**Wall charger with a Type 2 socket, for homes**

**Who and why**
- Home owners who carry their own charging cable and want a tidy outdoor charging point.
- Electricians who fit it alone.

**Business**
- 20,000 a year; factory cost below €180.

**Electrical**
- 230 V, 50 Hz, single phase, 32 A continuous; mode 3 to IEC 61851-1; app control.
- The house has a 40 A breaker and a type A residual current device, so the unit must itself trip on 6 mA of DC leakage.
- Withstands 4 kV surges.

**Must fit**
- Plugs to IEC 62196-2 Type 2: well 51.8 mm across, flat 18.9 mm above centre, 35.5 mm deep; pins 6 and 3 mm.
- Supply cable 3 × 6 mm², 14 mm across, from below.

**Size and fitting**
- At most 220 wide, 370 high and 150 mm deep, from the wall, with the cover shut.
- At most 3 kg.
- Wired and serviced while it hangs on the wall.
- No fasteners on show.

**Use**
- The driver sees the socket and plugs in while standing, with under 80 N.
- The socket's cover opens with under 5 N and closes itself.
- The plug is locked while charging. The driver gets it back if the mains fail.
- Charging state readable from 5 m.

**Loads**
- 300 N pull or push on the plug.
- 250 N down on its handle, 80 mm in front of the socket's rim.
- 50 N lean on the open cover.

**Environment**
- Outdoors, −25 to +45 °C, IP54.
- Ten years at two charges a day.

---

## What the cable does to the wall

Positions are from the shells' joint plane, z forward. The socket's rim is at z = 32.5, so the handle load acts at z = 112.5.

- At the wall (z = −84): 250 N × 196.5 mm = 49 N m. Wall screws in rows 160 mm apart see 49,000 / 160 = 307 N, or 154 N for each upper screw. The 300 N pull acts 10.5 mm below the lower row and puts 160 N on each lower screw.
- Where the socket bears on the front shell (z = 24.7): 250 N × 88 mm = 22 N m. Screw rows 61 mm apart see 360 N, or 180 N a screw.
- Power is 230 V × 32 A = 7.4 kW. I estimate 15 W of loss. Through 0.2 m² of shell at about 4 W/m²K that is a 19 K rise, so 64 °C inside on the hottest day, out of the sun.

## Where the socket and the boards go

A standing driver must see the socket, so it faces forward, low on the front. From flap to the tied wires behind it takes 103 mm of depth. The power board with its sensors, stand-offs, wall and bracket takes 59 mm. One behind the other makes 162 mm, over the limit. The boards therefore sit above the socket, with only the power board's lower edge reaching behind it, and the unit is 131 mm deep.

| Choice | Taken | Alternative | Why it loses |
|---|---|---|---|
| Boards | above the socket | behind it | 162 mm deep, 150 allowed |
| Housing | moulded polycarbonate | cast aluminium | 0.6 litre of skin weighs 1.6 kg, not 0.7; the unit reaches about 3 kg, and the case needs an earth bond |
| Front fixing | screws from the front, under a fascia | screws from behind | out of reach on the wall |
| Front when open | hung on a hook, with slack in two wire loops | hinged | hinge parts and mould slides for a rare job, against the cost aim |
| Plug lock | gear motor and rack | solenoid | needs holding current or a latch |

## A back that stays on the wall

The rear shell hangs by four studs in a steel bracket's keyholes, and one screw from below stops it lifting. Its 8 mm head would show from below, so a two-part snap cover hides it and comes off for service. It carries the power and control boards and the M25 gland, which clamps 9 to 17 mm cable. The shell steps in to a tub 152 × 262 mm, which leaves about 35 mm under the tub to hide the gland.

The front shell closes on it with eight M4 screws. Six reclosable pads hold the fascia over them, 6 × 45 N = 270 N, and a blade in a slot at the bottom edge lifts it off. The wires to the front have two 150 mm loops, so the front swings aside while the electrician works.

## Keeping rain out

The front's 2.5 mm tongue presses a 2.8 mm silicone cord into a groove whose floor lies 4.6 mm behind the joint plane. That leaves 2.1 mm, a 25% squeeze. The screw lands meet the inserts' bosses and stop it there. Each screw has its own O-ring, squeezed from 1.5 to 1.2 mm.

Water in the socket's well leaves by a tube that passes only through the front shell, so opening the front does not disturb it. Two notches drain the collar.

## The socket and its contacts

The contacts are four-fingered sleeves, bored 5.7 mm for the 6 mm pins and 2.8 mm for the 3 mm pins, so they grip by springing open. A large sleeve has about 22 mm² of metal behind its grip: 32 A / 22 = 1.5 A/mm².

Earth must make first and the pilots last. The mouths lie 9.7 mm (earth), 11.2 mm (line and neutral) and 19.2 mm (pilots) under the rim. Earth uses the same contact as the lines; a 1.5 mm step on the retainer sets it forward. That saves a part number, which serves the cost aim.

The light ring's guides pass through slots round the socket. Twelve deep ribs between the slots carry the plug's load across.

## A flap that shuts itself

A torsion spring on the hinge pin gives about 51 N mm shut and 138 N mm open. At the finger tab, 90 mm from the pin, that is at most 1.5 N.

The flap stops at 106° on two heels. A 50 N lean gives 50 × 90 / 6.9 = 650 N there, about 35 MPa on the lands. This calls for glass-filled nylon in both flap and collar.

The hinge pin goes in from the right, through a 4.5 mm bore that would stay open there. A moulded cap, flush with the collar, is pressed into it.

## Locking the plug

The motor's rated 0.09 N m on a 6.8 mm pitch radius gives 13 N on the bolt, against a drag estimated at up to 10 N. The 4 mm bolt enters the well by 6.6 mm. A 300 N pull at the middle of that length bends it with 1.0 N m, or 160 MPa, and the socket's wall and the bolt's guide take the load, not the gears.

If the mains fail, stored charge must turn the motor back. The 7 mm stroke takes 59° at 30 rpm, 0.33 s at about 1 W, so 0.33 J. Falling from 12 to 8 V, 20 mF gives 0.8 J. If the motor itself fails, a lever on the bolt is pushed by hand with the front open. This must also turn the motor's gears backwards, which is to be tested.

## Power and safety

Line and neutral run through a sensor for 6 mA DC and 30 mA AC leakage; a two-pole relay on the power board is to switch them. Earth is not switched. Mains copper on the boards must keep 3 mm between poles and 6 mm to low voltage. The 6 mm² wires are XLPE because of the 64 °C air.

## Materials and processes at 20,000 a year

| Pieces | Material | Process | What it asks |
|---|---|---|---|
| Shells | PC V0 | injection moulding | 2.8 mm walls, draft, cored bosses |
| Fascia, bezel, light ring | PC | injection moulding, polished | gates out of sight |
| Collar, flap, hinge cap | PA6-GF30 V0 | injection moulding | hollow horns, slides for hinge bores |
| Socket body, retainer, lock carrier | PBT-GF30 V0 | injection moulding | small draft on tubes |
| Contacts | phosphor bronze | turned, slit, silver plated; the large ones also broached | room for the boring bar |
| Bolt | 17-4PH stainless | metal injection moulding | sections under 6 mm |
| Pinion | sintered steel | press and sinter | one level |
| Flap spring | stainless 301 | coiled wire | room to wind tighter |
| Shell seal; flap seal | silicone; EPDM | compression moulding | room to bulge |
| Flange gasket | EPDM | die cutting | flat ring |
| Bracket | galvanised DX51D | stamping | holes clear of bends |
| Boards | FR4 | etched, assembled | heavy copper for power |

Bought: gear motor, microswitch, sensors, gland, vent, hinge pin, O-rings, inserts, screws, washers, clips, pads, screw cover and drain tube.

## Order of assembly

1. Build motor, pinion and switch on the carrier; fit bolt and carrier to the socket body.
2. Crimp the contacts on wires threaded through the retainer; push them in and screw the retainer down.
3. Pin flap, seal and spring to the collar, then press in the hinge cap.
4. Fit light ring, bezel and LED board to the front shell, then clamp it between collar and socket.
5. Fit gland, boards, the studs' washers and the seal to the rear shell; connect the front's wires.
6. On site: hang the unit with its socket 1.4 m above the ground, lock it, cap the screw, wire the supply, close the front and press on the fascia.

## Check against the brief

| Target | Verdict |
|---|---|
| 220 × 370 × 150 mm | met: 200 × 330 × 131 with the flap shut |
| 3 kg | about 2 kg by estimate; to be weighed |
| 32 A continuous | to be tested in a heat run; the 64 °C leaves out sunshine on the black fascia, and the rise with it has to be worked out before release |
| Mode 3, app control | to be tested |
| 6 mA DC trip, 4 kV surge | to be tested |
| Type 2 fit | depth met at 35.5; draft takes the well from about 52 behind its lead-in to 51.4 near the floor, so it is to be gauged |
| Supply cable | met: gland takes 9 to 17 mm |
| Wired and serviced on the wall | missed for an electrician alone: a hand or hook must hold the open front. A hook that hangs the front on the rear shell must come with the unit; where it grips both shells has to be worked out, and the loop lengths need a trial with it |
| No fasteners on show | met with the fascia on: it covers the shell screws, the snap cover hides the locking screw and the hinge cap fills the pin's bore |
| Socket in view, facing the driver | to be tested: it faces forward, but the open flap stands out above it and can hide it from a steep view. The flap seal's edge is then 53 mm above the socket's centre and 83 mm in front of its rim, which hides the centre from more than 33° above. With the socket 1.4 m above the ground, an eye at 1.75 m and 0.6 m in front of the rim looks down by 30° |
| Plug force under 80 N | estimated 65 N; to be tested |
| Cover under 5 N, self-closing | 1.5 N from the spring; closing on the seal to be tested |
| Plug and cover loads | worked out above; whole load path to be tested |
| Lock, release without mains | to be tested; the bolt's place, 23.5 mm under the rim, must be confirmed on plugs |
| Readable from 5 m | to be tested |
| IP54, −25 to +45 °C | to be tested by spray and climate |
| Ten years | to be tested |
| €180 | not costed; served by the shared contact, the front without a hinge and the moulded housing |

The sleeves have no thermistor, and that I don't accept: a worn one can overheat at 32 A and start a fire. One at each of the line and neutral sleeves must make the relay cut the current; both, and the leads they add to the front's loop, must be insulated from the mains. Their seats against the sleeves, that insulation and their inputs on the control board have to be worked out.

Trade-offs I accept: the flap has no latch, and the sleeves have no spring rings, so heat and mating life need proof. The supply cable must be rated for 90 °C. The bolt's O-ring seat has no lead-in, so the ring is laid in by hand. The collar's small outer radii leave its corners thicker than its walls.

To the buyer: the model below still lacks the two thermistors and the hook, and I can't release it until they are in and the rise in sunshine is worked out.

design.py (build123d, millimetres) builds the pieces and their assembly, and ends with product, the parts list, where each made piece names the folder of its shop programs. Its other words: bodies: what moves as one, the first standing still; joins: how the copies of a body hold; joints: a tree, each at 0 in the pose drawn; holds_by: the pair that keeps a setting, or hand, or load; flexible: thin and springy; stops: copies that meet at the end of a range; couples: gears, screws, belts and cables; followers: pushed along until they touch; springs: their two ends; order: each copy with the way it comes from, and how far; show: about six seconds of the product at work; stands: false if it is held, hung or bolted down; mounted: what a wall, door or bench holds; yearly: how many are made in a year; spec: the ratings, loads, sizes and flows of such a product; harnesses: wires and cables with their ends, holds and runs, cut to length. Part 1 of 2:

FILE: design.py
"""Wall-mounted 7.4 kW vehicle charger with a Type 2 socket.

Pieces are drawn lying on their backs: x right, y up the wall, z out of the wall, z = 0 at the joint of the shells.
"""
from math import acos, asin, atan2, cos, degrees, pi, radians, sin, sqrt, tan

from build123d import *


# Outlines: half width, half height, radius of the sides (hollow if negative), of the ends and of the corners
BODY = (100, 165, 1430, 1500, 50)
FASCIA = (73, 159.5, -430, 1500, 41)

# Front shell
WALL, DRAFT, PLAY = 2.8, 1, 0.2
COVE_R, ROOT_R = WALL / 2, WALL / 4  # inside corners between walls, and at the roots of bosses and ribs
FACE_Z, SIDE_DRAFT = 30, 3.5
CHEEK_X, CHEEK_R, CHEEK_SLOPE = 75, 380, 30
FASCIA_T = 2.5
RECESS_Z = FACE_Z - FASCIA_T
ROOF_Z = RECESS_Z - WALL
FOOT, TONGUE, TONGUE_H = 4, 1.8, 2.5
SCREW_X, CORNER_Y, WAIST_Y = 71, 138, 64  # the screws go in from the front, under the fascia
SHELL_SCREWS = [(x, y) for x in (-SCREW_X, SCREW_X) for y in (-CORNER_Y, -WAIST_Y, WAIST_Y, CORNER_Y)]
SCREW_RIBS = [Location((x, y), degrees(atan2(y / 2 if abs(y) == CORNER_Y else 0, x))) for x, y in SHELL_SCREWS]  # toward the nearest wall
SCREW_WELL, WELL_BOSS, SCREW_SEAT_Z, SCREW_LAND, SCREW_RING = 8.8, 13, 4, 7.3, 7
PADS, PAD_D, PAD_T = [(s * x, y) for s in (-1, 1) for x, y in ((72, 112), (55, 0), (72, -112))], 19, 2.5  # they hold the fascia
PRY_W, PRY_H, PRY_L = 8, 1.2, 9
FASCIA_GATE, VESTIGE = 12, 0.7  # room for what stays of a gate
INSERT_D, INSERT_L, M4_HOLE, M4_BOSS, SHELL_BOSS = 5, 8, 4.5, 9.5, 11
TAP_HOLE, TAP_CLEAR, TAP_BOSS, TAP_DEPTH = 2.4, 3.2, 6.4, 8.8  # for 2.9 tapping screws

# Rear shell
REVEAL, RIM_W, RIM_Z = 0.3, 7, -7
SEAL_D, SEAL_INSET, GROOVE_W, GROOVE_Z = 2.8, FOOT - TONGUE / 2, 3.5, -4.6
LEDGE_Z, BACK_Z = -20, -70
FLUTE_X, FLUTE_W = 67.9, 8  # notches in the tub's sides, which carry the waist's bosses
TUB_W, TUB_H, TUB_R, TUB_DRAFT, TUB_EDGE = 152, 262, 24, 2, 5
ENTRY = Plane((0, -TUB_H / 2, LEDGE_Z), (1, 0, 0), (0, -cos(radians(TUB_DRAFT)), -sin(radians(TUB_DRAFT))))  # the tub's underside
GLAND_AT, GLAND_HOLE = (-32, -25), 25.4  # gland hole M25
CATCH = Plane((24, -130, -61), (1, 0, 0), (0, -1, 0))  # the bracket's tab bears on the locking screw's insert and on a pad round it
VENT_AT, VENT_D, VENT_HOLE = (40, -146), 12, 4
STUDS, STUD_D, STUD_H = [(x, y) for x in (-28, 28) for y in (-85, 85)], 9, 2.5
SPRUE_D = 6
SIDE_HOLES = [(ENTRY.from_local_coords(GLAND_AT), GLAND_HOLE, WALL), (CATCH.origin, INSERT_D, INSERT_L)]

# Wall bracket
SHEET, BEND_R, CORNER_R = 2, 2, 4
HAT_W, HAT_H, HAT_DEPTH, BRACKET_W = 88, 224, 12, 132
WALL_HOLES, WALL_HOLE = [(x, y) for x in (-57, 57) for y in (-80, 80)], 6.5
KEY_D, KEY_SLOT, KEY_LIFT = 17.5, 9.6, 14
WINDOW, TAB_W, TAB_END, CATCH_HOLE = (44, 110, 8), 18, -53, M4_HOLE
COVER_D, COVER_BASE, COVER_H = (11, 13), 1, 5.5  # the locking screw's snap cover: a base under the head, and a cap over both

# Light ring
SOCKET_Y = -90.5
RING_R, RING_W = 55.5, 3
RING_FLANGE_W, RING_FLANGE_T, RING_ARCS, RING_ARC, RING_END_Z = 8, 1.5, 12, 26.5, 19
LED_BOARD_R, LED_BOARD_Z, LED_COUNT = (50, 67), 15.4, 24
LED_SCREWS = [(63 * cos(radians(a)), 63 * sin(radians(a))) for a in (90, 210, 330)]
LED_PLUG = (62, 60)  # radius, angle: clear of the lock's carrier
BRIDGE_R, BRIDGE_RIB = (48.5, 69), 2.2
BEZEL_PEGS, PEG_D, PEG_H, NOSE_RING = [(0, -42), (0, 42)], 3, 1, 62

# Collar and flap
COLLAR_R, COLLAR_FLAT, COLLAR_WALL = 49.8, 46, 2.2
COLLAR_Z, FLOOR_Z = FACE_Z + 17, FACE_Z + 2.5
KEYHOLE_R, STRIP_W, SEAM = 36, 29, 0.6
FLAP_T, FLAP_LAND, FLAP_BEVEL, FLAP_OPEN = 2.2, 0.8, 1.6, 106
SKIRT_R, SKIRT_ROOT, LIP_H, LIP_PRESS = (29.2, 31), 0.9, 2.2, 0.5
HINGE_Y, HINGE_Z, PIN_D, PIN_L, PIN_ENTRY = 40.5, COLLAR_Z - 6.5, 4, 40, 4.5
KNUCKLE_W, KNUCKLE_R, KNUCKLE_RIB, HEEL = 5, 4.6, 6, 1.5
WEEP_X, WEEP_W, WEEP_H = 19, 3, 1
WIRE, COIL_R, COIL_PITCH, COILS, COIL_ANGLE, PRELOAD = 1.1, 3.5, 1.2, 13, 87, 62
COIL_L, COLLAR_LEG, FLAP_LEG = COIL_PITCH * (COILS + COIL_ANGLE / 360), 10.2, 5
SOCKET_SCREWS = [(x, y) for x in (-30.5, 30.5) for y in (-30.5, 30.5)]

# Socket: type 2 female, IEC 62196-2 sheet 2-IIa; behind the flap
WELL_R, WELL_FLAT, WELL_DEPTH, TUBE_DROP = 25.9, 18.9, 35.5, 8
POWER_TUBE, PILOT_TUBE, FINE_DRAFT = 13.8, 9.3, 0.6
PE_AT, L1_AT, N_AT, PP_AT, CP_AT = (0, 0), (16, 0), (-16, 0), (8, 11.2), (-8, 11.2)  # from the front, L1 and PP lie on the right
EARTH_AT, POWER_AT, PILOT_AT, SPARE_AT = [PE_AT], [L1_AT, N_AT], [PP_AT, CP_AT], [(-8, -13.9), (8, -13.9)]
WELL_Z, TIP_Z = FLOOR_Z - WELL_DEPTH, FLOOR_Z - TUBE_DROP
NOSE_WALL, NOSE_HOLE, LEAD_IN = 2.9, 29.1, 1.6
GASKET_R, GASKET_T, GASKET_GAP = (30.4, 35.4), 2, 1.6
FLANGE_R, FLANGE_T = 48, 3
FLANGE_Z = ROOF_Z - GASKET_GAP - FLANGE_T
SOCKET_BACK_Z, RETAINER_R, RETAINER_T, SHROUD_L, CUP_H = -15, 28, 2.5, 12, 5
RETAINER_SCREWS = [(x, y) for x in (-20, 20) for y in (-13, 13)]
ARM, ARM_R, ARM_W, ARM_T, ARM_Z, ARM_LEAN = Rot(0, 0, -20), (32, 45), 14, 3, -46, 3.5  # the power wires are tied to it
TIE_R, TIE_NOTCH = 38.5, 5.5
DRAIN_Z, DRAIN_BORE, SPIGOT_L, CHAMBER_WEEP = 9, 3, 10, 1.4
HOSE_D, HOSE_BORE, HOSE_HOLE = 7, 4, 6.5

# Contacts: earth stands foremost, the pilots furthest back
SHOULDER_T, MOUTH, END_PLAY, EARTH_LEAD = 2, 0.3, 0.3, 1.5
CORD, SQUEEZED, RING_GROOVE = 1.5, 1.2, 1.9  # the O-rings: free, fitted, and the width of their grooves
RING_LEAD, RING_LEAD_ANGLE, RING_LEAD_R = 1.8, 15, 0.3  # the lead-in of their bores, ISO 3601-2
SHOULDER_Z = SOCKET_BACK_Z + SHOULDER_T
POWER = dict(pin=6, sleeve=8.5, bore=5.7, relief=6.3, land=4, depth=23, slit=0.8, finger=20, shoulder=10.5, barrel=5.8, tail=11, wire=3.6, length=34.3, mm2=6, amps=32)
PILOT = dict(pin=3, sleeve=5, bore=2.8, relief=0, land=0, depth=24, slit=0.5, finger=23, shoulder=7, barrel=3, tail=8, wire=1.2, length=26.3, mm2=0.5, amps=2)
CONTACTS = [(POWER, EARTH_AT, POWER_TUBE, SHOULDER_Z + EARTH_LEAD), (POWER, POWER_AT, POWER_TUBE, SHOULDER_Z), (PILOT, PILOT_AT, PILOT_TUBE, SHOULDER_Z)]

# Plug lock
BOLT_Z, BOLT_D, BOLT_W, BOLT_T, STROKE = 9, 4, 6, 5.6, 7
BOLT_TIP, BOLT_Y = 19.2, (33.3, 51.3)
RELEASE, RELEASE_L = (-1.4, 44, 2, 47), 16  # a lever on the bolt frees the plug by hand
LOCK_PAD_Y, LOCK_SEAT = 23.2, (BOLT_D + 2 * SQUEEZED, RING_GROOVE)  # the O-ring's counterbore
MODULE, TEETH, BACKLASH, PINION_T = 0.8, 17, 0.16, 5
PITCH_R, RACK_X = MODULE * TEETH / 2, 3.8
PINION_AT, PINION_Z = (RACK_X + PITCH_R, 38.3), 8.2
TURN = degrees(STROKE / PITCH_R)
CARRIER_T, CARRIER_RIB, CARRIER_Z = 2.5, 2, BOLT_Z - BOLT_T / 2 - PLAY
CARRIER_SCREWS = [(-22, 38), (22, 38)]
MOTOR_SCREWS = [(PINION_AT[0], PINION_AT[1] + y) for y in (-4.5, 4.5)]
SWITCH_AT, SWITCH_H, SWITCH_PEGS, SWITCH_PRESS = (-8.7, 46.3), 5.8, (-3.25, 3.25), 1.5
RAMP = (2, 3.4)  # depth, length
MOTOR_TAGS, MOTOR_TAG_Z = {"A": -4, "B": 4}, -27
SWITCH_TAGS, SWITCH_TAG_X = {"COM": -5.08, "NO": 0, "NC": 5.08}, -5

# Boards, with places from each board's middle
BOARD_T, BOARD_Z = 1.6, -57
BOARD_TOP = BOARD_Z + BOARD_T
POWER_BOARD, POWER_Y = (132, 110), 5
POWER_SCREWS = [(-60, 49), (60, 49), (-49, -8), (-58, -46), (17, 25), (38, -44)]
TERMINALS = {"L in": (-49, 8.5), "N in": (-49, -24.5), "PE in": (-37, -47), "L out": (17, 8.5), "N out": (17, -24.5), "PE out": (17, -47)}
LINK_PLUG, CT_AT, LEAK_AT, WINDOW_Z = (33, 48), (49, 8), (49, -28), 16
CONTROL_BOARD, CONTROL_Y = (128, 54), 92
CONTROL_SCREWS = [(x, y) for x in (-59, 59) for y in (-22, 22)]
LINK = "+12V_IN MAINS NTC GND WELD CT BIAS TRIP TEST +5V COIL GND"  # the lead between the two boards; MAINS is the divider's 1 V
PLUGS = {"link": (33, -21), "pilot": (6, -21), "lock": (-14, -21), "light": (-36, -21)}
BOARD_SCREWS = [(x, y + POWER_Y) for x, y in POWER_SCREWS] + [(x, y + CONTROL_Y) for x, y in CONTROL_SCREWS]

# P-clips grip the spiral sleeve of the signal leads and the bundle of the power wires
SLEEVE_D, BUNDLE_D = 7, 10
CLIP_W, CLIP_T, CLIP_HOLE, CLIP_REACH, CLIP_END = 10, 1.2, 4.4, 8, 5
CLIP_LEGS, CLIP_BOSS_H, POWER_BOSS_H = 2 * CLIP_T + PLAY, INSERT_L + 2, 15
REAR_CLIP = Pos(82.5, 100, LEDGE_Z + WALL + CLIP_BOSS_H)
FRONT_CLIPS = [Pos(x, y, ROOF_Z - CLIP_BOSS_H) * Rot(180, 0, 0) for x, y in ((36, 60), (22, 0))]
POWER_CLIP = Pos(37, -58, BACK_Z + WALL + POWER_BOSS_H) * Rot(0, 0, 180)

BASE = (Align.CENTER, Align.CENTER, Align.MIN)
TOP = (Align.CENTER, Align.CENTER, Align.MAX)
CUT = Mode.SUBTRACT


def outline(sizes, inset=0):
    """Eight tangent arcs: bowed or hollow sides, bowed ends and round corners."""
    w, h, side, end, corner = (size - inset for size in sizes)
    a, b = Vector(w - side, 0), Vector(0, h - end)
    ra, rb, span, way = abs(side - corner), end - corner, (b - a).length, (b - a).normalized()
    along = (ra**2 - rb**2 + span**2) / (2 * span)
    c = max((a + way * along + Vector(-way.Y, way.X) * s * sqrt(ra**2 - along**2) for s in (-1, 1)), key=lambda v: v.Y)
    p, q = a + (c - a).normalized() * abs(side), b + (c - b).normalized() * end
    with BuildSketch() as plan:
        with BuildLine():
            for s in (-1, 1):
                ThreePointArc((s * p.X, -p.Y), (s * w, 0), (s * p.X, p.Y))
                ThreePointArc((-q.X, s * q.Y), (0, s * h), (q.X, s * q.Y))
                for t in (-1, 1):
                    RadiusArc((s * p.X, t * p.Y), (s * q.X, t * q.Y), -s * t * corner)
        make_face()
    return plan.face()


def dee(radius, flat):
    """A circle with a flat at the top."""
    with BuildSketch() as plan:
        Circle(radius)
        split(bisect_by=Plane.XZ.offset(-flat))
    return plan.face()


def oblong(x0, y0, x1, y1, corner=0):
    with BuildSketch() as plan:
        with Locations(((x0 + x1) / 2, (y0 + y1) / 2)):
            Rectangle(x1 - x0, y1 - y0)
        if corner:
            fillet(plan.vertices(), corner)
    return plan.face()


def drafted(face, z0, z1, draft=DRAFT):
    """The face at z0, drawn to z1 and narrowing on the way (widening with a negative draft)."""
    face = face if face.normal_at().Z > 0 else -face
    solid = Solid.extrude(face, (0, 0, abs(z1 - z0)))
    if draft:
        sides = [f for f in solid.faces() if abs(f.normal_at().Z) < 0.5]
        solid = solid.draft(sides, Plane.XY, draft)
    return Pos(0, 0, z0) * (solid if z1 > z0 else solid.mirror(Plane.XY))


def post(d, z0, z1, draft=DRAFT, mode=Mode.ADD):
    """A boss or a cored hole at each current place: d across at z0, narrowing toward z1."""
    with Locations(Location((0, 0, z0), (0 if z1 > z0 else 180, 0, 0))):
        if draft:
            Cone(d / 2, d / 2 - abs(z1 - z0) * tan(radians(draft)), abs(z1 - z0), align=BASE, mode=mode)
        else:
            Cylinder(d / 2, abs(z1 - z0), align=BASE, mode=mode)


def band(radius, width, z0, z1, draft=DRAFT, arc=360):
    """A ring, or an arc of one about +x, that narrows from z0 to z1."""
    lean = abs(z1 - z0) * tan(radians(draft))
    with BuildPart() as ring:
        with BuildSketch(Plane.XZ):
            Polygon((radius - width / 2, z0), (radius + width / 2, z0), (radius + width / 2 - lean, z1), (radius - width / 2 + lean, z1), align=None)
        revolve(axis=Axis.Z)
        if arc < 360:
            reach = 2 * radius
            wedge = Face(Wire.make_polygon([(0, 0), (reach, -reach * tan(radians(arc / 2))), (reach, reach * tan(radians(arc / 2)))]))
            add(drafted(wedge, z0, z1, draft), mode=Mode.INTERSECT)
    return ring.part


def edges_at(part, z):
    return part.edges().filter_by(Plane.XY).filter_by_position(Axis.Z, z - 0.01, z + 0.01)


def roots(part, z):
    """The edges round all that stands on, or opens in, the faces at z."""
    faces = part.faces().filter_by(Plane.XY).filter_by_position(Axis.Z, z - 0.01, z + 0.01)
    return [edge for face in faces for wire in face.inner_wires() for edge in wire.edges()]


def front_form(inset, top, draft, sink):
    """The front shell's body with its two conical cheeks, which lie lower by sink."""
    run, slope = 40, tan(radians(CHEEK_SLOPE))
    with BuildPart() as cheek:
        with BuildSketch(Plane.XZ):
            Polygon((CHEEK_X - run / 4, FACE_Z + run / 4 * slope), (CHEEK_X + run, FACE_Z - run * slope), (CHEEK_X + run, FACE_Z + run / 4 * slope), align=None)
        revolve(axis=Axis((CHEEK_X + CHEEK_R, 0, 0), (0, 0, 1)), revolution_arc=60)
    right = Pos(0, 0, -sink / cos(radians(CHEEK_SLOPE))) * cheek.part.rotate(Axis((CHEEK_X + CHEEK_R, 0, 0), (0, 0, 1)), -30)
    with BuildPart() as form:
        add(drafted(outline(BODY, inset), 0, top, draft))
        if not inset:
            fillet(form.edges().group_by(Axis.Z)[-1], 1.2)
        add([right, Rot(0, 0, 180) * right], mode=CUT)
    return form.part


def pry_slot():
    """A blade goes in here from below and lifts the fascia off its pads; it also drains the recess."""
    return drafted(oblong(-PRY_W / 2, -BODY[1] - 1, PRY_W / 2, PRY_L - BODY[1]), RECESS_Z, RECESS_Z - PRY_H, 0)


def make_front_shell():
    with BuildPart() as room:
        add(front_form(FOOT, ROOF_Z, DRAFT, WALL))
        fillet([e for e in room.edges() if all(v.Z > 1 for v in e.vertices())], COVE_R)
        with Locations(*SHELL_SCREWS):  # each land carries an O-ring and stops the squeeze of the seals
            post(WELL_BOSS, SQUEEZED, FACE_Z, -DRAFT, CUT)
            post(SCREW_LAND, 0, SQUEEZED, 0, CUT)
        with Locations(*FRONT_CLIPS):
            post(M4_BOSS, 0, -CLIP_BOSS_H, -DRAFT, CUT)
        fillet(roots(room, ROOF_Z), ROOT_R)
        with Locations(*SCREW_RIBS):  # ribs tie the bosses to the wall
            add(drafted(oblong(SCREW_WELL / 2 + 1, -0.7, BODY[0] - SCREW_X, 0.7), 2, FACE_Z, -FINE_DRAFT), mode=CUT)
        with Locations(*PADS):
            post(PAD_D + 4.2, ROOF_Z - PAD_T, ROOF_Z, -30, CUT)
        with Locations((0, SOCKET_Y)):
            add(band(RING_R, RING_FLANGE_W + 6, ROOF_Z, ROOF_Z - RING_FLANGE_T, 30), mode=CUT)
            with PolarLocations(0, RING_ARCS, 180 / RING_ARCS):  # thin, deep ribs carry the plug's weight past the light guides
                add(drafted(oblong(BRIDGE_R[0], -BRIDGE_RIB / 2, BRIDGE_R[1], BRIDGE_RIB / 2), ROOF_Z, RING_END_Z, FINE_DRAFT), mode=CUT)
            with Locations(*LED_SCREWS):
                post(TAP_BOSS, LED_BOARD_Z + BOARD_T, ROOF_Z, -DRAFT, CUT)
    with BuildPart() as shell:
        add(front_form(0, FACE_Z, SIDE_DRAFT, 0))
        add(room.part, mode=CUT)
        add(drafted(outline(BODY, FOOT - TONGUE), 0, -TONGUE_H))
        add(drafted(outline(BODY, FOOT), 0, -TONGUE_H, -DRAFT), mode=CUT)
        fillet(roots(shell, 0), ROOT_R)
        add([drafted(outline(FASCIA, -PLAY), RECESS_Z, FACE_Z, -2), pry_slot()], mode=CUT)
        add(drafted(oblong(-FASCIA_GATE / 2 - 1, FASCIA[1] - 4, FASCIA_GATE / 2 + 1, FASCIA[1]), RECESS_Z, RECESS_Z - VESTIGE), mode=CUT)
        with Locations(*SHELL_SCREWS):
            post(SCREW_WELL, SCREW_SEAT_Z, RECESS_Z, -DRAFT, CUT)
            post(M4_HOLE, 0, SCREW_SEAT_Z, 0, CUT)
        with Locations(*PADS):
            post(PAD_D + 1, RECESS_Z - PAD_T, RECESS_Z, -30, CUT)
        with Locations(*FRONT_CLIPS):
            post(INSERT_D, 0, -CLIP_BOSS_H, 0, CUT)
        with Locations(Location((0, -BODY[1], DRAIN_Z), (-90, 0, 0))):
            post(HOSE_HOLE, 0, FOOT + 1, 0, CUT)
        with Locations((0, SOCKET_Y)):
            post(2 * NOSE_HOLE, ROOF_Z, RECESS_Z, 0, CUT)
            add(band(RING_R, RING_FLANGE_W + 2 * PLAY, RECESS_Z, RECESS_Z - RING_FLANGE_T), mode=CUT)
            with PolarLocations(0, RING_ARCS):
                add(band(RING_R, RING_W + 3 * PLAY, ROOF_Z - RING_FLANGE_T, RECESS_Z - RING_FLANGE_T, DRAFT, RING_ARC + 1), mode=CUT)
            with Locations(*BEZEL_PEGS):
                post(PEG_D + PLAY, RECESS_Z, RECESS_Z - PEG_H - VESTIGE, 0, CUT)
            with Locations(*SOCKET_SCREWS):
                post(M4_HOLE, ROOF_Z, RECESS_Z, 0, CUT)
            with Locations(*LED_SCREWS):
                post(TAP_HOLE, LED_BOARD_Z + BOARD_T, LED_BOARD_Z + BOARD_T + TAP_DEPTH, 0, CUT)
    return shell.part


def rear_form(inset):
    """The rear shell's two steps, set in from the outside."""
    with BuildPart() as form:
        add(drafted(outline(BODY, RIM_W - WALL + inset), 0, LEDGE_Z + inset, TUB_DRAFT))
        chamfer(form.edges().group_by(Axis.Z)[0], 3 - 0.6 * inset)
        w, h = TUB_W / 2 - inset, TUB_H / 2 - inset
        lean = inset * tan(radians(TUB_DRAFT))
        add(drafted(oblong(-w - lean, -h - lean, w + lean, h + lean, TUB_R - inset), LEDGE_Z + inset, BACK_Z + inset, TUB_DRAFT))
        fillet(form.edges().group_by(Axis.Z)[0], TUB_EDGE - inset)
        fillet([e for e in form.edges() if abs(e.center().Z - LEDGE_Z - inset) < 0.01 and abs(e.center().X) < w + 1 and abs(e.center().Y) < h + 1], 1.2 + inset)
        half = FLUTE_W / 2 + inset
        flute = drafted(oblong(FLUTE_X - inset, -half, BODY[0], half, half - 0.1), LEDGE_Z + inset, BACK_Z - 1, -DRAFT)
        add([Pos(0, y) * Rot(0, 0, turn) * flute for y in (-WAIST_Y, WAIST_Y) for turn in (0, 180)], mode=CUT)
    return form.part


def make_rear_shell():
    floor, stud_z = BACK_Z + WALL, BACK_Z - STUD_H
    with BuildPart() as ribs:  # they tie the screws' bosses to the rim
        with Locations(*SCREW_RIBS):
            add(drafted(oblong(INSERT_D / 2 + 1, -0.7, BODY[0] - SCREW_X, 0.7), -2, LEDGE_Z + 1, -FINE_DRAFT))
        add(rear_form(WALL / 2), mode=Mode.INTERSECT)
    with BuildPart() as shell:
        add(rear_form(0))
        add(drafted(outline(BODY), -REVEAL, RIM_Z, TUB_DRAFT))
        add(rear_form(WALL), mode=CUT)
        split(bisect_by=Plane.XY.offset(-REVEAL), keep=Keep.BOTTOM)
        add(drafted(outline(BODY, SEAL_INSET - GROOVE_W / 2), GROOVE_Z, 0, -DRAFT) - drafted(outline(BODY, SEAL_INSET + GROOVE_W / 2), GROOVE_Z, 0), mode=CUT)
        add(ribs.part)
        with Locations(*SHELL_SCREWS):
            post(SHELL_BOSS, 0, LEDGE_Z + WALL, -FINE_DRAFT)
            post(INSERT_D, 0, -INSERT_L - 1, 0, CUT)
            post(INSERT_D, -INSERT_L - 1 - WALL, LEDGE_Z, -DRAFT, CUT)
        for place, high in ((REAR_CLIP, CLIP_BOSS_H), (POWER_CLIP, POWER_BOSS_H)):
            with Locations(place):
                post(M4_BOSS, 0, -high, -DRAFT)
                post(INSERT_D, 0, -INSERT_L - 1, 0, CUT)
                post(INSERT_D, -INSERT_L - 1, -high, DRAFT, CUT)
        with Locations(*BOARD_SCREWS):
            post(TAP_BOSS, BOARD_Z, floor, -DRAFT)
            post(TAP_HOLE, BOARD_Z, BOARD_Z - TAP_DEPTH, 0, CUT)
        with Locations(*STUDS):
            post(STUD_D, BACK_Z, stud_z)
            post(M4_BOSS, floor, stud_z + INSERT_L + 3)
            post(INSERT_D, stud_z, stud_z + INSERT_L + 1, 0, CUT)
        post(SPRUE_D, BACK_Z, stud_z, -3)
        x, y, z = CATCH.origin
        add(drafted(oblong(x - M4_BOSS / 2, y + 1.5, x + M4_BOSS / 2, y + INSERT_L + 3), floor - 0.5, z + M4_BOSS / 2))
        with Locations(CATCH):
            post(M4_BOSS, 0, -WALL, 0)
        for place, d, depth in SIDE_HOLES:
            with Locations(Location(place, (90, 0, 0))):
                post(d, 1, -depth - 1, 0, CUT)
        with Locations(VENT_AT):
            post(VENT_HOLE, LEDGE_Z, LEDGE_Z + WALL, 0, CUT)
    return shell.part


def make_shell_seal():
    path = outline(BODY, SEAL_INSET).outer_wire()
    with BuildPart() as seal:
        with BuildSketch(Plane(path @ 0, z_dir=path % 0)):
            Circle(SEAL_D / 2)
        sweep(path=path)
    return seal.part


def make_fascia():
    with BuildPart() as fascia:
        add(drafted(outline(FASCIA), 0, FASCIA_T, 2))
        with Locations((0, SOCKET_Y)):
            post(2 * RING_R + RING_W + 2 * PLAY, 0, FASCIA_T, -DRAFT, CUT)
    return fascia.part


def make_bezel():
    with BuildPart() as bezel:
        post(2 * RING_R - RING_W - 2 * PLAY, 0, FASCIA_T)
        post(2 * NOSE_HOLE, 0, FASCIA_T, -DRAFT, CUT)
        with Locations(*SOCKET_SCREWS):
            post(M4_HOLE, 0, FASCIA_T, 0, CUT)
            add(band((SCREW_RING + RING_GROOVE) / 2, RING_GROOVE, FASCIA_T, FASCIA_T - SQUEEZED), mode=CUT)  # an O-ring under each of the collar's bosses
        add(band((NOSE_RING + RING_GROOVE) / 2, RING_GROOVE, FASCIA_T, FASCIA_T - SQUEEZED), mode=CUT)  # and one round the socket's nose
        with Locations(*BEZEL_PEGS):
            post(PEG_D, 0, -PEG_H)
    return bezel.part


def make_light_ring():
    with BuildPart() as ring:
        add(band(RING_R, RING_W, RECESS_Z, FACE_Z))
        add(band(RING_R, RING_FLANGE_W, RECESS_Z, RECESS_Z - RING_FLANGE_T))
        with PolarLocations(0, RING_ARCS):  # light guides reach down to the LEDs
            add(band(RING_R, RING_W, RECESS_Z - RING_FLANGE_T, RING_END_Z, DRAFT, RING_ARC))
    return ring.part


def keyhole(grow, z0, z1, draft):
    """The flap's circle and strip, larger by grow at z0."""
    half = STRIP_W / 2 + grow
    with BuildPart() as shape:
        post(2 * (KEYHOLE_R + grow), z0, z1, draft)
        add(drafted(oblong(-half, -2 * COLLAR_R, half, 2 * COLLAR_R), z0, z1, draft))
    return shape.part


def collar_form(inset, bottom):
    """The collar's two horns, set in from the outside."""
    with BuildPart() as form:
        add(drafted(dee(COLLAR_R - inset, COLLAR_FLAT + PLAY - inset / 2), FACE_Z, COLLAR_Z - inset))
        add(keyhole(SEAM / 2 + inset, COLLAR_Z, bottom, DRAFT), mode=CUT)
    return form.part


def weep_notches():
    """They let water out of the horns."""
    return [drafted(oblong(x - WEEP_W / 2, -COLLAR_R, x + WEEP_W / 2, 8 - COLLAR_R), FACE_Z, FACE_Z + WEEP_H, 5) for x in (-WEEP_X, WEEP_X)]


def heel(opened=0):
    """The bevel behind each knuckle that stops the flap, from its inner to its outer edge, as (y, z)."""
    hinge, under = Vector(HINGE_Y, HINGE_Z), COLLAR_Z - FLAP_T
    return [hinge + (Vector(p) - hinge).rotate(Axis.Z, -opened) for p in ((COLLAR_FLAT - HEEL, under), (COLLAR_FLAT, under + HEEL))]


def make_collar():
    inner, outer = heel(FLAP_OPEN)
    top, foot = (inner + (outer - inner) * ((z - inner.Y) / (outer.Y - inner.Y)) for z in (inner.Y - 0.1, FLOOR_Z))
    with BuildPart() as hollow:
        add(collar_form(COLLAR_WALL, FACE_Z))
        with Locations(*SOCKET_SCREWS):
            post(M4_BOSS + 0.7, FACE_Z, COLLAR_Z, -DRAFT, CUT)
        fillet(hollow.edges() - edges_at(hollow, FACE_Z), COLLAR_WALL / 2)
        add(drafted(oblong(-PIN_L / 2 - 1.5, HINGE_Y - KNUCKLE_R, PIN_L / 2 + 1.5, COLLAR_R), HINGE_Z - KNUCKLE_R, COLLAR_Z, -DRAFT), mode=CUT)  # solid round the pin
    with BuildPart() as collar:
        add(collar_form(0, FLOOR_Z))
        fillet(collar.edges().group_by(Axis.Z)[-1], 0.7)
        fillet([e for e in edges_at(collar, FLOOR_Z) if abs(e.center().X) > STRIP_W / 4], COLLAR_WALL / 2)  # the horns' roots, outside the seal's lip
        with BuildSketch(*[Plane.YZ.offset(x) for x in (-STRIP_W / 2 - 1, STRIP_W / 2 - KNUCKLE_W)]):  # the heels land flat on two lugs
            Polygon(tuple(foot)[:2], tuple(top)[:2], (HINGE_Y, top.Y), (HINGE_Y - 1, FLOOR_Z), align=None)
        extrude(amount=KNUCKLE_W + 1)
        add(hollow.part, mode=CUT)
        add(drafted(dee(NOSE_HOLE, WELL_FLAT + NOSE_HOLE - WELL_R), FACE_Z, FLOOR_Z, -DRAFT), mode=CUT)
        with Locations(*SOCKET_SCREWS):
            post(INSERT_D, FACE_Z, FACE_Z + INSERT_L, 0, CUT)
            post(M4_HOLE, FACE_Z + INSERT_L, COLLAR_Z - COLLAR_WALL, DRAFT, CUT)
        with Locations((-COIL_L / 2, HINGE_Y - COIL_R - 0.25)):  # takes the spring's leg
            post(WIRE + 0.6, FACE_Z, FLOOR_Z, 0, CUT)
        with Locations(Location((0, HINGE_Y, HINGE_Z), (0, 90, 0))):  # the pin is pressed home in a blind bore
            post(PIN_D, -PIN_L / 2, PIN_L / 2, 0, CUT)
            post(PIN_ENTRY, PIN_L / 2, COLLAR_R, 0, CUT)
        add(weep_notches(), mode=CUT)
    return collar.part


def make_hinge_cap():
    with BuildPart() as cap:  # flush with the collar, and 0.05 over its bore
        with Locations(Location((0, HINGE_Y, HINGE_Z), (0, 90, 0))):
            post(PIN_ENTRY + 0.05, PIN_L / 2 + END_PLAY, COLLAR_R, 0)
        add(collar_form(0, FLOOR_Z), mode=Mode.INTERSECT)
    return cap.part


def knuckle_ribs(grow=0):
    """They tie the knuckles to the skirt."""
    half, under = (STRIP_W - SEAM) / 2, COLLAR_Z - FLAP_T
    return [drafted(oblong(x - grow, SKIRT_R[0] - 3, x + KNUCKLE_W + grow, HINGE_Y), under, under - KNUCKLE_RIB - grow) for x in (-half, half - KNUCKLE_W)]


def make_flap():
    under, edge, half = COLLAR_Z - FLAP_T, KEYHOLE_R - SEAM / 2, (STRIP_W - SEAM) / 2
    with BuildPart() as flap:
        add(drafted(oblong(-half, -COLLAR_R, half, COLLAR_R), under, COLLAR_Z, 0))
        add(drafted(dee(COLLAR_R, COLLAR_FLAT), under, COLLAR_Z, 0), mode=Mode.INTERSECT)
        with BuildSketch(Plane.XZ):  # the rim is bevelled behind, to swing clear of the horns
            Polygon((0, under), (edge - FLAP_BEVEL, under), (edge, COLLAR_Z - FLAP_LAND), (edge, COLLAR_Z), (0, COLLAR_Z), align=None)
        revolve(axis=Axis.Z)
        fillet(flap.edges().group_by(Axis.Z)[-1], 0.4)
        add(band(sum(SKIRT_R) / 2, SKIRT_R[1] - SKIRT_R[0], under, FLOOR_Z))
        fillet(flap.edges(Select.LAST).group_by(Axis.Z)[-1], SKIRT_ROOT)
        add(knuckle_ribs())
        for x in (-half, half - KNUCKLE_W):
            knuckle = drafted(oblong(x, HINGE_Y - KNUCKLE_R, x + KNUCKLE_W, COLLAR_FLAT - HEEL), under, HINGE_Z - KNUCKLE_R)
            add(knuckle.fillet(KNUCKLE_R - 0.6, knuckle.edges().group_by(Axis.Z)[0].filter_by(Axis.X)))
        with BuildSketch(*[Plane.YZ.offset(x) for x in (-half, half - KNUCKLE_W - SEAM)]):
            Polygon((COLLAR_FLAT, under), *[tuple(p)[:2] for p in heel()[::-1]], align=None)
        extrude(amount=KNUCKLE_W + SEAM, mode=CUT)
        with Locations((0, HINGE_Y, HINGE_Z)):
            Cylinder((PIN_D + PLAY) / 2, STRIP_W, rotation=(0, 90, 0), mode=CUT)
    return flap.part


def make_flap_seal():
    r, under, root, tip = SKIRT_R[1] + 0.05, COLLAR_Z - FLAP_T, FLOOR_Z + LIP_H, FLOOR_Z - LIP_PRESS  # 40 Shore A, bonded on the skirt
    with BuildPart() as seal:
        with BuildSketch(Plane.XZ):  # a sleeve, bevelled for the skirt's root, and a thin lip that the floor bends aside
            Polygon((r + SKIRT_ROOT, under), (r, under - SKIRT_ROOT), (r, root), (r + 0.7, root), (r + 2.6, tip), (r + 3.7, tip), (r + 1.8, root), (r + 1.8, under), align=None)
        revolve(axis=Axis.Z)
        add(knuckle_ribs(PLAY), mode=CUT)
    return seal.part


def spring_path():
    """Collar leg, coils and flap leg, about the hinge's axis."""
    coil = Plane((-COIL_L / 2, 0, 0), (0, -1, 0), (1, 0, 0)) * Edge.make_helix(COIL_PITCH, COIL_L, COIL_R, lefthand=True)
    tail = Vector(0, sin(radians(COIL_ANGLE)), cos(radians(COIL_ANGLE))) * FLAP_LEG
    return Edge.make_line(coil @ 0 - (0, 0, COLLAR_LEG), coil @ 0), coil, Edge.make_line(coil @ 1, coil @ 1 + tail)


def make_flap_spring():
    with BuildPart() as spring:
        for run in spring_path():
            with BuildSketch(Plane(run @ 0, z_dir=(0, (run % 0).Y, (run % 0).Z))):
                Circle(WIRE / 2)
            sweep(path=run, is_frenet=run.geom_type != GeomType.LINE)
    return spring.part


def ring_bore(d, seat):
    """The bore for a contact's O-ring, with a rounded lead-in that is wider than the free ring."""
    mouth = d / 2 + RING_LEAD * tan(radians(RING_LEAD_ANGLE))
    lead_in, rim = [(d / 2, SOCKET_BACK_Z + RING_LEAD), (mouth, SOCKET_BACK_Z)], mouth + RING_LEAD_R
    with BuildPart() as bore:
        with BuildSketch(Plane.XZ) as section:
            Polygon((0, seat), (d / 2, seat), *lead_in, (rim, SOCKET_BACK_Z), (rim, SOCKET_BACK_Z - 1), (0, SOCKET_BACK_Z - 1), align=None)
            fillet([section.vertices().sort_by_distance(corner)[0] for corner in lead_in], RING_LEAD_R)
        revolve(axis=Axis.Z)
    return bore.part


def make_socket_body():
    front, back, mid = FLANGE_Z + FLANGE_T, WELL_Z - FLANGE_T, 0.15  # mid: the draft leaves the standard's sizes at half depth
    nose = dee(WELL_R + NOSE_WALL, WELL_FLAT + NOSE_WALL)
    with BuildPart() as body:
        post(2 * FLANGE_R, front, FLANGE_Z)
        add([drafted(nose, front, FLOOR_Z), drafted(nose, FLANGE_Z, back)])
        fillet(edges_at(body, back), COVE_R + WALL)
        fillet(roots(body, front) + roots(body, FLANGE_Z), COVE_R)
        add(drafted(oblong(-5.5, WELL_FLAT + 1, 5.5, LOCK_PAD_Y), FLANGE_Z, BOLT_Z - 5.5))
        add(drafted(dee(WELL_R + mid, WELL_FLAT + mid), FLOOR_Z, WELL_Z, FINE_DRAFT), mode=CUT)
        fillet(edges_at(body, WELL_Z), COVE_R)  # the plug stops 2 short of this floor
        add(drafted(dee(WELL_R + LEAD_IN, WELL_FLAT + LEAD_IN), FLOOR_Z, FLOOR_Z - 2 * LEAD_IN, 30), mode=CUT)
        with Locations(*SOCKET_SCREWS):  # these stop the squeeze of the gasket
            post(M4_BOSS - 0.5, front, ROOF_Z)
            post(M4_HOLE, FLANGE_Z, ROOF_Z, 0, CUT)
        for c, places, tube, shoulder in CONTACTS:
            lip, seat, gland = shoulder + c["length"] + END_PLAY, shoulder + CORD + 0.6, c["sleeve"] + 2 * SQUEEZED
            with Locations(*places):
                post(tube + mid, WELL_Z, TIP_Z, FINE_DRAFT)
                post(gland + 2.8, back, SOCKET_BACK_Z, FINE_DRAFT)
                add(ring_bore(gland, seat), mode=CUT)
                post(c["sleeve"] + 0.8, lip, seat, -FINE_DRAFT, CUT)
                post(c["pin"] + 0.7, TIP_Z, lip, FINE_DRAFT, CUT)
                post(c["pin"] + 1.8, TIP_Z, TIP_Z - 0.7, 45, CUT)
                with Locations((0, (CHAMBER_WEEP - c["sleeve"] - 0.6) / 2)):  # a notch in the lip drains the chamber
                    post(CHAMBER_WEEP, TIP_Z, lip, 0, CUT)
        with Locations(*SPARE_AT):  # lines 2 and 3 are blind on a single-phase unit
            post(POWER_TUBE + mid, WELL_Z, TIP_Z, FINE_DRAFT)
            post(POWER["pin"] + 1.2, TIP_Z, WELL_Z, FINE_DRAFT, CUT)
        fillet(roots(body, WELL_Z) + roots(body, back), ROOT_R)
        with Locations(*RETAINER_SCREWS):
            post(TAP_BOSS, WELL_Z - 1, SOCKET_BACK_Z, FINE_DRAFT)
            post(TAP_HOLE, SOCKET_BACK_Z, SOCKET_BACK_Z + TAP_DEPTH, 0, CUT)
        with Locations(Location((0, -WELL_R, DRAIN_Z), (90, 0, 0))):  # the well drains straight down, through the front shell alone
            post(HOSE_BORE + 1, 1, NOSE_WALL + SPIGOT_L, FINE_DRAFT)
            post(DRAIN_BORE, -1, NOSE_WALL + SPIGOT_L, 0, CUT)
        with Locations(*CARRIER_SCREWS):
            post(TAP_BOSS, CARRIER_Z, FLANGE_Z, -FINE_DRAFT)
            fillet(body.edges(Select.LAST).group_by(Axis.Z)[-1], 0.5)
            post(TAP_HOLE, CARRIER_Z, CARRIER_Z + TAP_DEPTH, 0, CUT)
            post(TAP_CLEAR, front, CARRIER_Z + TAP_DEPTH + 1.5, DRAFT, CUT)
        add(drafted(oblong(-3.6, BOLT_Y[0] - 5, -1.4, BOLT_Y[1] - 4), FLANGE_Z, BOLT_Z + BOLT_T / 2 + PLAY))  # keeps the bolt in its guide
        add(drafted(oblong(-8.6, SWITCH_AT[1] - 6, -6.4, BOLT_Y[1] - 5), FLANGE_Z, CARRIER_Z + SWITCH_H + END_PLAY))  # keeps the switch on its pegs
        with Locations(PINION_AT):  # keeps the pinion on its shaft
            post(4, FLANGE_Z, PINION_Z + PINION_T + 0.7)
        with Locations(Location((0, 0, BOLT_Z), (-90, 0, 0))):
            post(BOLT_D + PLAY, LOCK_PAD_Y, WELL_FLAT - 1, 0, CUT)
            post(LOCK_SEAT[0], LOCK_PAD_Y, LOCK_PAD_Y - LOCK_SEAT[1], 0, CUT)
    return body.part


def arm_rooms():
    """The rooms on the two sides of the retainer's cranked arm: in front of its tongue, and behind its foot."""
    top = ARM_R[0] - ARM_T + (SOCKET_BACK_Z - ARM_Z) * tan(radians(ARM_LEAN))
    under = drafted(oblong(ARM_R[0], -ARM_W, ARM_R[1] + ARM_W / 2, ARM_W), SOCKET_BACK_Z, ARM_Z + RETAINER_T, ARM_LEAN)
    over = drafted(oblong(0, -ARM_W, top, ARM_W), ARM_Z, SOCKET_BACK_Z - RETAINER_T, ARM_LEAN)
    return [ARM * room.fillet(COVE_R, room.edges().group_by(Axis.Z)[end]) for room, end in ((under, 0), (over, -1))]


def make_retainer():
    back = SOCKET_BACK_Z - RETAINER_T
    with BuildPart() as retainer:
        with Locations(ARM):  # a tie in the tongue's notches keeps the pull of the power wires off their crimps
            add(drafted(oblong(RETAINER_R - 5, -ARM_W / 2, ARM_R[1], ARM_W / 2, 1.5), SOCKET_BACK_Z, ARM_Z))
            with Locations((TIE_R, -ARM_W / 2), (TIE_R, ARM_W / 2)):
                post(TIE_NOTCH, ARM_Z, ARM_Z + RETAINER_T, DRAFT, CUT)
        add(arm_rooms(), mode=CUT)
        fillet(edges_at(retainer, ARM_Z), ROOT_R)
        post(2 * RETAINER_R, SOCKET_BACK_Z, back)
        with Locations(*PILOT_AT):  # cups overlap the body's posts: 15 mm of creepage from the pilots to the mains
            post(13, SOCKET_BACK_Z, SOCKET_BACK_Z + CUP_H, FINE_DRAFT)
            post(10.4, SOCKET_BACK_Z, SOCKET_BACK_Z + CUP_H, -FINE_DRAFT, CUT)
        with Locations(PE_AT):  # sets the earth contact forward
            post(POWER["shoulder"], SOCKET_BACK_Z, SOCKET_BACK_Z + EARTH_LEAD)
        for c, places, _, shoulder in CONTACTS:  # shrouds cover the crimps
            with Locations(*places):
                post(c["barrel"] + 4.6, back, back - SHROUD_L)
                post(c["barrel"] + 0.5, shoulder - SHOULDER_T, back - SHROUD_L, -FINE_DRAFT, CUT)
        with Locations(*RETAINER_SCREWS):
            post(TAP_CLEAR, SOCKET_BACK_Z, back, 0, CUT)
    return retainer.part


def contact_profile(c):
    """Half section of a contact, (radius, z) from the bottom of the sleeve's bore round to that of the barrel's; z = 0 at the shoulder."""
    mouth, end, point = c["length"], -SHOULDER_T - c["tail"], tan(radians(31))
    bore, wire, floor = c["bore"] / 2, c["wire"] / 2, c["length"] - c["depth"]
    relief = [(bore, floor + 0.5), (c["relief"] / 2, floor + 1.5), (c["relief"] / 2, mouth - c["land"] - 1), (bore, mouth - c["land"])] if c["relief"] else []
    inside = [(0, floor - bore * point), (bore, floor), *relief, (bore, mouth - MOUTH), (bore + MOUTH, mouth)]
    outside = [((c["sleeve"] - MOUTH) / 2, mouth), (c["sleeve"] / 2, mouth - MOUTH / 2), (c["sleeve"] / 2, 0), (c["shoulder"] / 2, 0), (c["shoulder"] / 2, -SHOULDER_T), (c["barrel"] / 2, -SHOULDER_T), (c["barrel"] / 2, end)]
    return inside + outside + [(wire, end), (wire, end + c["tail"] - 1), (0, end + c["tail"] - 1 + wire * point)]


def octagon(flats):
    return [tuple(Vector(flats / 2 / cos(pi / 8), 0).rotate(Axis.Z, 45 * k))[:2] for k in range(8)]


def contact(c):
    with BuildPart() as sleeve:
        with BuildSketch(Plane.XZ):
            Polygon(*contact_profile(c), align=None)
        revolve(axis=Axis.Z)
        if c["land"]:  # each finger meets the pin with two flats, clear of its sawn edges
            with BuildSketch(Plane.XY.offset(c["length"])):
                Polygon(*octagon(c["bore"]), align=None)
            extrude(amount=-c["land"] - 1, mode=CUT)
        with Locations((0, 0, c["length"])):  # four fingers, closer than the pin's size, grip it; fitted dry
            Box(c["shoulder"], c["slit"], c["finger"], align=TOP, mode=CUT)
            Box(c["slit"], c["shoulder"], c["finger"], align=TOP, mode=CUT)
    return sleeve.part


def make_power_contact():
    return contact(POWER)


def make_pilot_contact():
    return contact(PILOT)


def make_flange_gasket():
    return washer(2 * GASKET_R[0], 2 * GASKET_R[1], GASKET_T)


def make_lock_carrier():
    back, top, side, rib = CARRIER_Z - CARRIER_T, BOLT_Z + BOLT_T / 2, BOLT_W / 2 + PLAY, CARRIER_RIB
    low, high, tips = BOLT_Y[0] - STROKE, BOLT_Y[1], RACK_X + MODULE + PLAY
    with BuildPart() as carrier:
        with BuildSketch(Plane.XY.offset(back)) as plan:
            Polygon((-16, low - rib), (16, low - rib), (26.5, 35.5), (26.5, 42), (16, high + 5), (-16, high + 5), (-26.5, 42), (-26.5, 35.5), align=None)
            fillet(plan.vertices(), 3)
        extrude(amount=CARRIER_T)
        walls = [(-side - rib, low - rib, -BOLT_D / 2 - PLAY, low), (BOLT_D / 2 + PLAY, low - rib, tips + rib, low),  # stop when locked
                 (-side - rib, low - rib, -side, SWITCH_AT[1] - 7.5), (tips, low - rib, tips + rib, low + 3.5),  # guides
                 (-side + 1.2, high, tips + rib, high + rib), (tips, high - 4, tips + rib, high + rib)]  # stop when free
        add([drafted(oblong(*wall), CARRIER_Z, top, FINE_DRAFT) for wall in walls])
        x0, y0, x1, y1 = RELEASE
        add(drafted(oblong(x0 - 0.4, y0 - STROKE - 0.8, x1 + 0.4, y1 + 0.8, 0.8), back, CARRIER_Z, -DRAFT), mode=CUT)
        with Locations(*[(SWITCH_AT[0], SWITCH_AT[1] + y) for y in SWITCH_PEGS]):
            post(1.85, CARRIER_Z, top - 1, 0)
        for places, d in ((CARRIER_SCREWS, TAP_CLEAR), (MOTOR_SCREWS, 1.8), ([PINION_AT], 4.2)):
            with Locations(*places):
                post(d, back, CARRIER_Z, 0, CUT)
    return carrier.part

def make_lock_bolt():
    pitch, lean = pi * MODULE, MODULE * tan(radians(20))
    half, root, tip = pitch / 4 - BACKLASH / 4, RACK_X - 1.25 * MODULE, RACK_X + MODULE
    teeth = [(x, PINION_AT[1] + (k + 0.5) * pitch + y) for k in range(-2, 5) for x, y in ((root, -half - 1.25 * lean), (tip, lean - half), (tip, half - lean), (root, half + 1.25 * lean))]
    with BuildPart() as bolt:
        with BuildSketch():  # a rack, and a ramp that works the switch
            Polygon((-BOLT_W / 2, BOLT_Y[0]), (root, BOLT_Y[0]), *teeth, (root, BOLT_Y[1]), (RAMP[0] - BOLT_W / 2, BOLT_Y[1]), (-BOLT_W / 2, BOLT_Y[1] - RAMP[1]), align=None)
        extrude(amount=BOLT_T / 2, both=True)
        add(drafted(oblong(*RELEASE, 0.8), -BOLT_T / 2, -RELEASE_L, FINE_DRAFT))
        with Locations(Rot(-90, 0, 0)):
            post(BOLT_D, BOLT_TIP, BOLT_Y[0], 0)
        chamfer(bolt.edges().group_by(Axis.Y)[0], 0.6)
    return bolt.part


def make_lock_pinion():
    base, root, tip = PITCH_R * cos(radians(20)), PITCH_R - 1.25 * MODULE, PITCH_R + MODULE
    involute = lambda r: tan(acos(base / r)) - acos(base / r)
    half = lambda r: (pi * MODULE - BACKLASH) / (4 * PITCH_R) + involute(PITCH_R) - involute(max(r, base))
    flank = lambda r, s: (-r * cos(half(r)), s * r * sin(half(r)))
    with BuildSketch() as tooth:
        with BuildLine():
            for s in (-1, 1):
                Polyline((0, 0), flank(base, s))
                ThreePointArc(flank(base, s), flank(PITCH_R, s), flank(tip, s))
            Line(flank(tip, -1), flank(tip, 1))
        make_face()
    with BuildPart() as pinion:
        with BuildSketch():
            Circle(root)
            with PolarLocations(0, TEETH):
                add(tooth.sketch)
            add(dee(1.52, 1.02), mode=CUT)  # for the motor's D shaft, whose flat drives it
        extrude(amount=PINION_T)
    return pinion.part


def board(size, screws):
    with BuildPart() as plate:
        with BuildSketch():
            RectangleRounded(*size, 3)
            with Locations(*screws):
                Circle(TAP_CLEAR / 2, mode=CUT)
        extrude(amount=BOARD_T)
    return plate.part


def make_power_board():
    return board(POWER_BOARD, POWER_SCREWS)


def make_control_board():
    return board(CONTROL_BOARD, CONTROL_SCREWS)


def make_led_board():
    with BuildPart() as plate:
        add(washer(2 * LED_BOARD_R[0], 2 * LED_BOARD_R[1], BOARD_T))
        with Locations(*LED_SCREWS):
            Hole(TAP_CLEAR / 2)
    return plate.part


def tab_path():
    """Middle line of the bracket's tab, as (y, z): down behind the tub and forward under it."""
    web, under = BACK_Z - SHEET / 2, CATCH.origin.Y - SHEET / 2
    return (-HAT_H / 2, web), (under, web), (under, TAB_END)


def make_wall_bracket():
    web, foot, side = BACK_Z - SHEET / 2, BACK_Z - SHEET / 2 - HAT_DEPTH, HAT_W / 2
    with BuildPart() as bracket:
        with BuildSketch(Plane.XZ):
            with BuildLine():
                FilletPolyline((-BRACKET_W / 2, foot), (-side, foot), (-side, web), (side, web), (side, foot), (BRACKET_W / 2, foot), radius=BEND_R + SHEET / 2)
            trace(line_width=SHEET)
        extrude(amount=HAT_H / 2, both=True)
        with BuildSketch(Plane.YZ.offset(CATCH.origin.X)):  # the tab under the tub takes the locking screw
            with BuildLine():
                FilletPolyline(*tab_path(), radius=BEND_R + SHEET / 2)
            trace(line_width=SHEET)
        extrude(amount=TAB_W / 2, both=True)
        upright = [e for e in bracket.edges().filter_by(Axis.Z) if e.center().Z < BACK_Z]
        fillet([e for e in upright if abs(e.center().X) > BRACKET_W / 2 - 1 or abs(abs(e.center().X - CATCH.origin.X) - TAB_W / 2) < 0.1], CORNER_R)
        fillet([e for e in bracket.edges().filter_by(GeomType.LINE) if e.center().Z > TAB_END - 0.1 and e.length < 2 * SHEET], CORNER_R)
        with BuildSketch(Plane.XY.offset(BACK_Z)):
            RectangleRounded(*WINDOW)
            for x, y in STUDS:  # keyholes
                with Locations((x, y + KEY_LIFT / 2)):
                    SlotCenterToCenter(KEY_LIFT, KEY_SLOT, rotation=90)
                with Locations((x, y + KEY_LIFT)):
                    Circle(KEY_D / 2)
            with Locations(*WALL_HOLES):
                Circle(WALL_HOLE / 2)
        extrude(amount=-HAT_DEPTH - SHEET, mode=CUT)
        with Locations(CATCH):
            post(CATCH_HOLE, 0, SHEET, 0, CUT)
    return bracket.part


# Bought parts
def washer(bore, outside, thick):
    with BuildPart() as ring:
        Cylinder(outside / 2, thick, align=BASE)
        Hole(bore / 2)
    return ring.part


def o_ring(bore, cord):
    with BuildPart() as ring:
        Torus((bore + cord) / 2, cord / 2)
    return ring.part


def pan_screw(d, length, head, high, point=0):
    with BuildPart() as screw:
        Cylinder(head / 2, high, align=BASE)
        fillet(screw.edges().group_by(Axis.Z)[-1], high / 2)
        post(d, 0, point - length, 0)
        if point:
            post(d, point - length, -length, 26.5)
        with Locations((0, 0, high)):  # cross recess
            Box(head / 2, d / 5, high / 2, align=TOP, mode=CUT)
            Box(d / 5, head / 2, high / 2, align=TOP, mode=CUT)
    return screw.part


def make_motor_screw():
    with BuildPart() as screw:
        Cylinder(1.5, 1.6, align=BASE)
        Cylinder(0.8, 4, align=TOP)
        with BuildSketch(Plane.XY.offset(1.6)):
            RegularPolygon(0.75, 6, major_radius=False)
        extrude(amount=-0.9, mode=CUT)
    return screw.part


def make_hinge_pin():
    with BuildPart() as pin:  # the knurl, 0.25 over the collar's bore, is drawn at its root
        Cylinder(PIN_D / 2, PIN_L, align=BASE)
        chamfer(pin.edges().filter_by(GeomType.CIRCLE), 0.3)
    return pin.part


def make_insert():
    with BuildPart() as insert:  # its knurls are drawn at the hole's size
        Cylinder(INSERT_D / 2, INSERT_L, align=TOP)
        Hole(2)
    return insert.part


def make_drain_tube():
    return washer(HOSE_BORE, HOSE_D, BODY[1] + SOCKET_Y - WELL_R - NOSE_WALL - 1)


def make_pad():
    with BuildPart() as pad:  # its two halves, engaged; each sticks to its piece, and a pull parts them
        Cylinder(PAD_D / 2, PAD_T, align=TOP)
    return pad.part


def make_clip(bore):
    r, bend, upper, reach = (bore + CLIP_T) / 2, 1 + CLIP_T / 2, CLIP_LEGS - CLIP_T / 2, CLIP_REACH + bore / 2
    fall = degrees(asin((r + CLIP_T / 2 - upper - bend) / (r + bend)))
    knee = (r + bend) * cos(radians(fall)) - reach
    with BuildPart() as clip:
        with BuildLine(Plane.XZ) as path:
            Line((CLIP_END, CLIP_T / 2), (-reach, CLIP_T / 2))
            CenterArc((-reach, r + CLIP_T / 2), r, -90, -270 - fall)
            CenterArc((knee, upper + bend), bend, 180 - fall, 90 + fall)
            Line((knee, upper), (CLIP_END, upper))
        with BuildSketch(Plane((CLIP_END, 0, CLIP_T / 2), (0, 1, 0), (-1, 0, 0))):
            Rectangle(CLIP_W, CLIP_T)
        sweep(path=path.line)
        Hole(CLIP_HOLE / 2)
        fillet(clip.edges().filter_by(Axis.Z).group_by(Axis.X)[-1], 0.4 * CLIP_W)
    return clip.part


def hexagon(flats, z0, z1):
    return drafted(Face(Wire.make_polygon([Vector(flats / sqrt(3), 0).rotate(Axis.Z, 60 * k) for k in range(6)])), z0, z1, 0)


def make_gland():
    with BuildPart() as gland:
        post(28.8, 7.2, 30, 0)
        fillet(gland.edges().group_by(Axis.Z)[-1], 5)
        add([hexagon(30, 1, 7.2), hexagon(30, 8.2, 19.2)])
        post(25, 1, -9, 0)
        post(17.8, 7.2, -9, 0, CUT)
        post(14, 7.2, 30, 0, CUT)  # the sleeve, closed on the cable
    return gland.part


def make_gland_nut():
    with BuildPart() as nut:
        add(hexagon(32, 0, -6))
        Hole(12.5)
    return nut.part


def make_vent():
    with BuildPart() as vent:
        Cylinder(VENT_D / 2, 0.4, align=BASE)
    return vent.part


def make_screw_cap():
    with BuildPart() as cap:  # without the small lip that clicks over its base
        Cylinder(COVER_D[1] / 2, COVER_H, align=BASE)
        fillet(cap.edges().group_by(Axis.Z)[-1], 0.8)
        post(COVER_D[0], 0, COVER_H - 1, 0, CUT)
    return cap.part
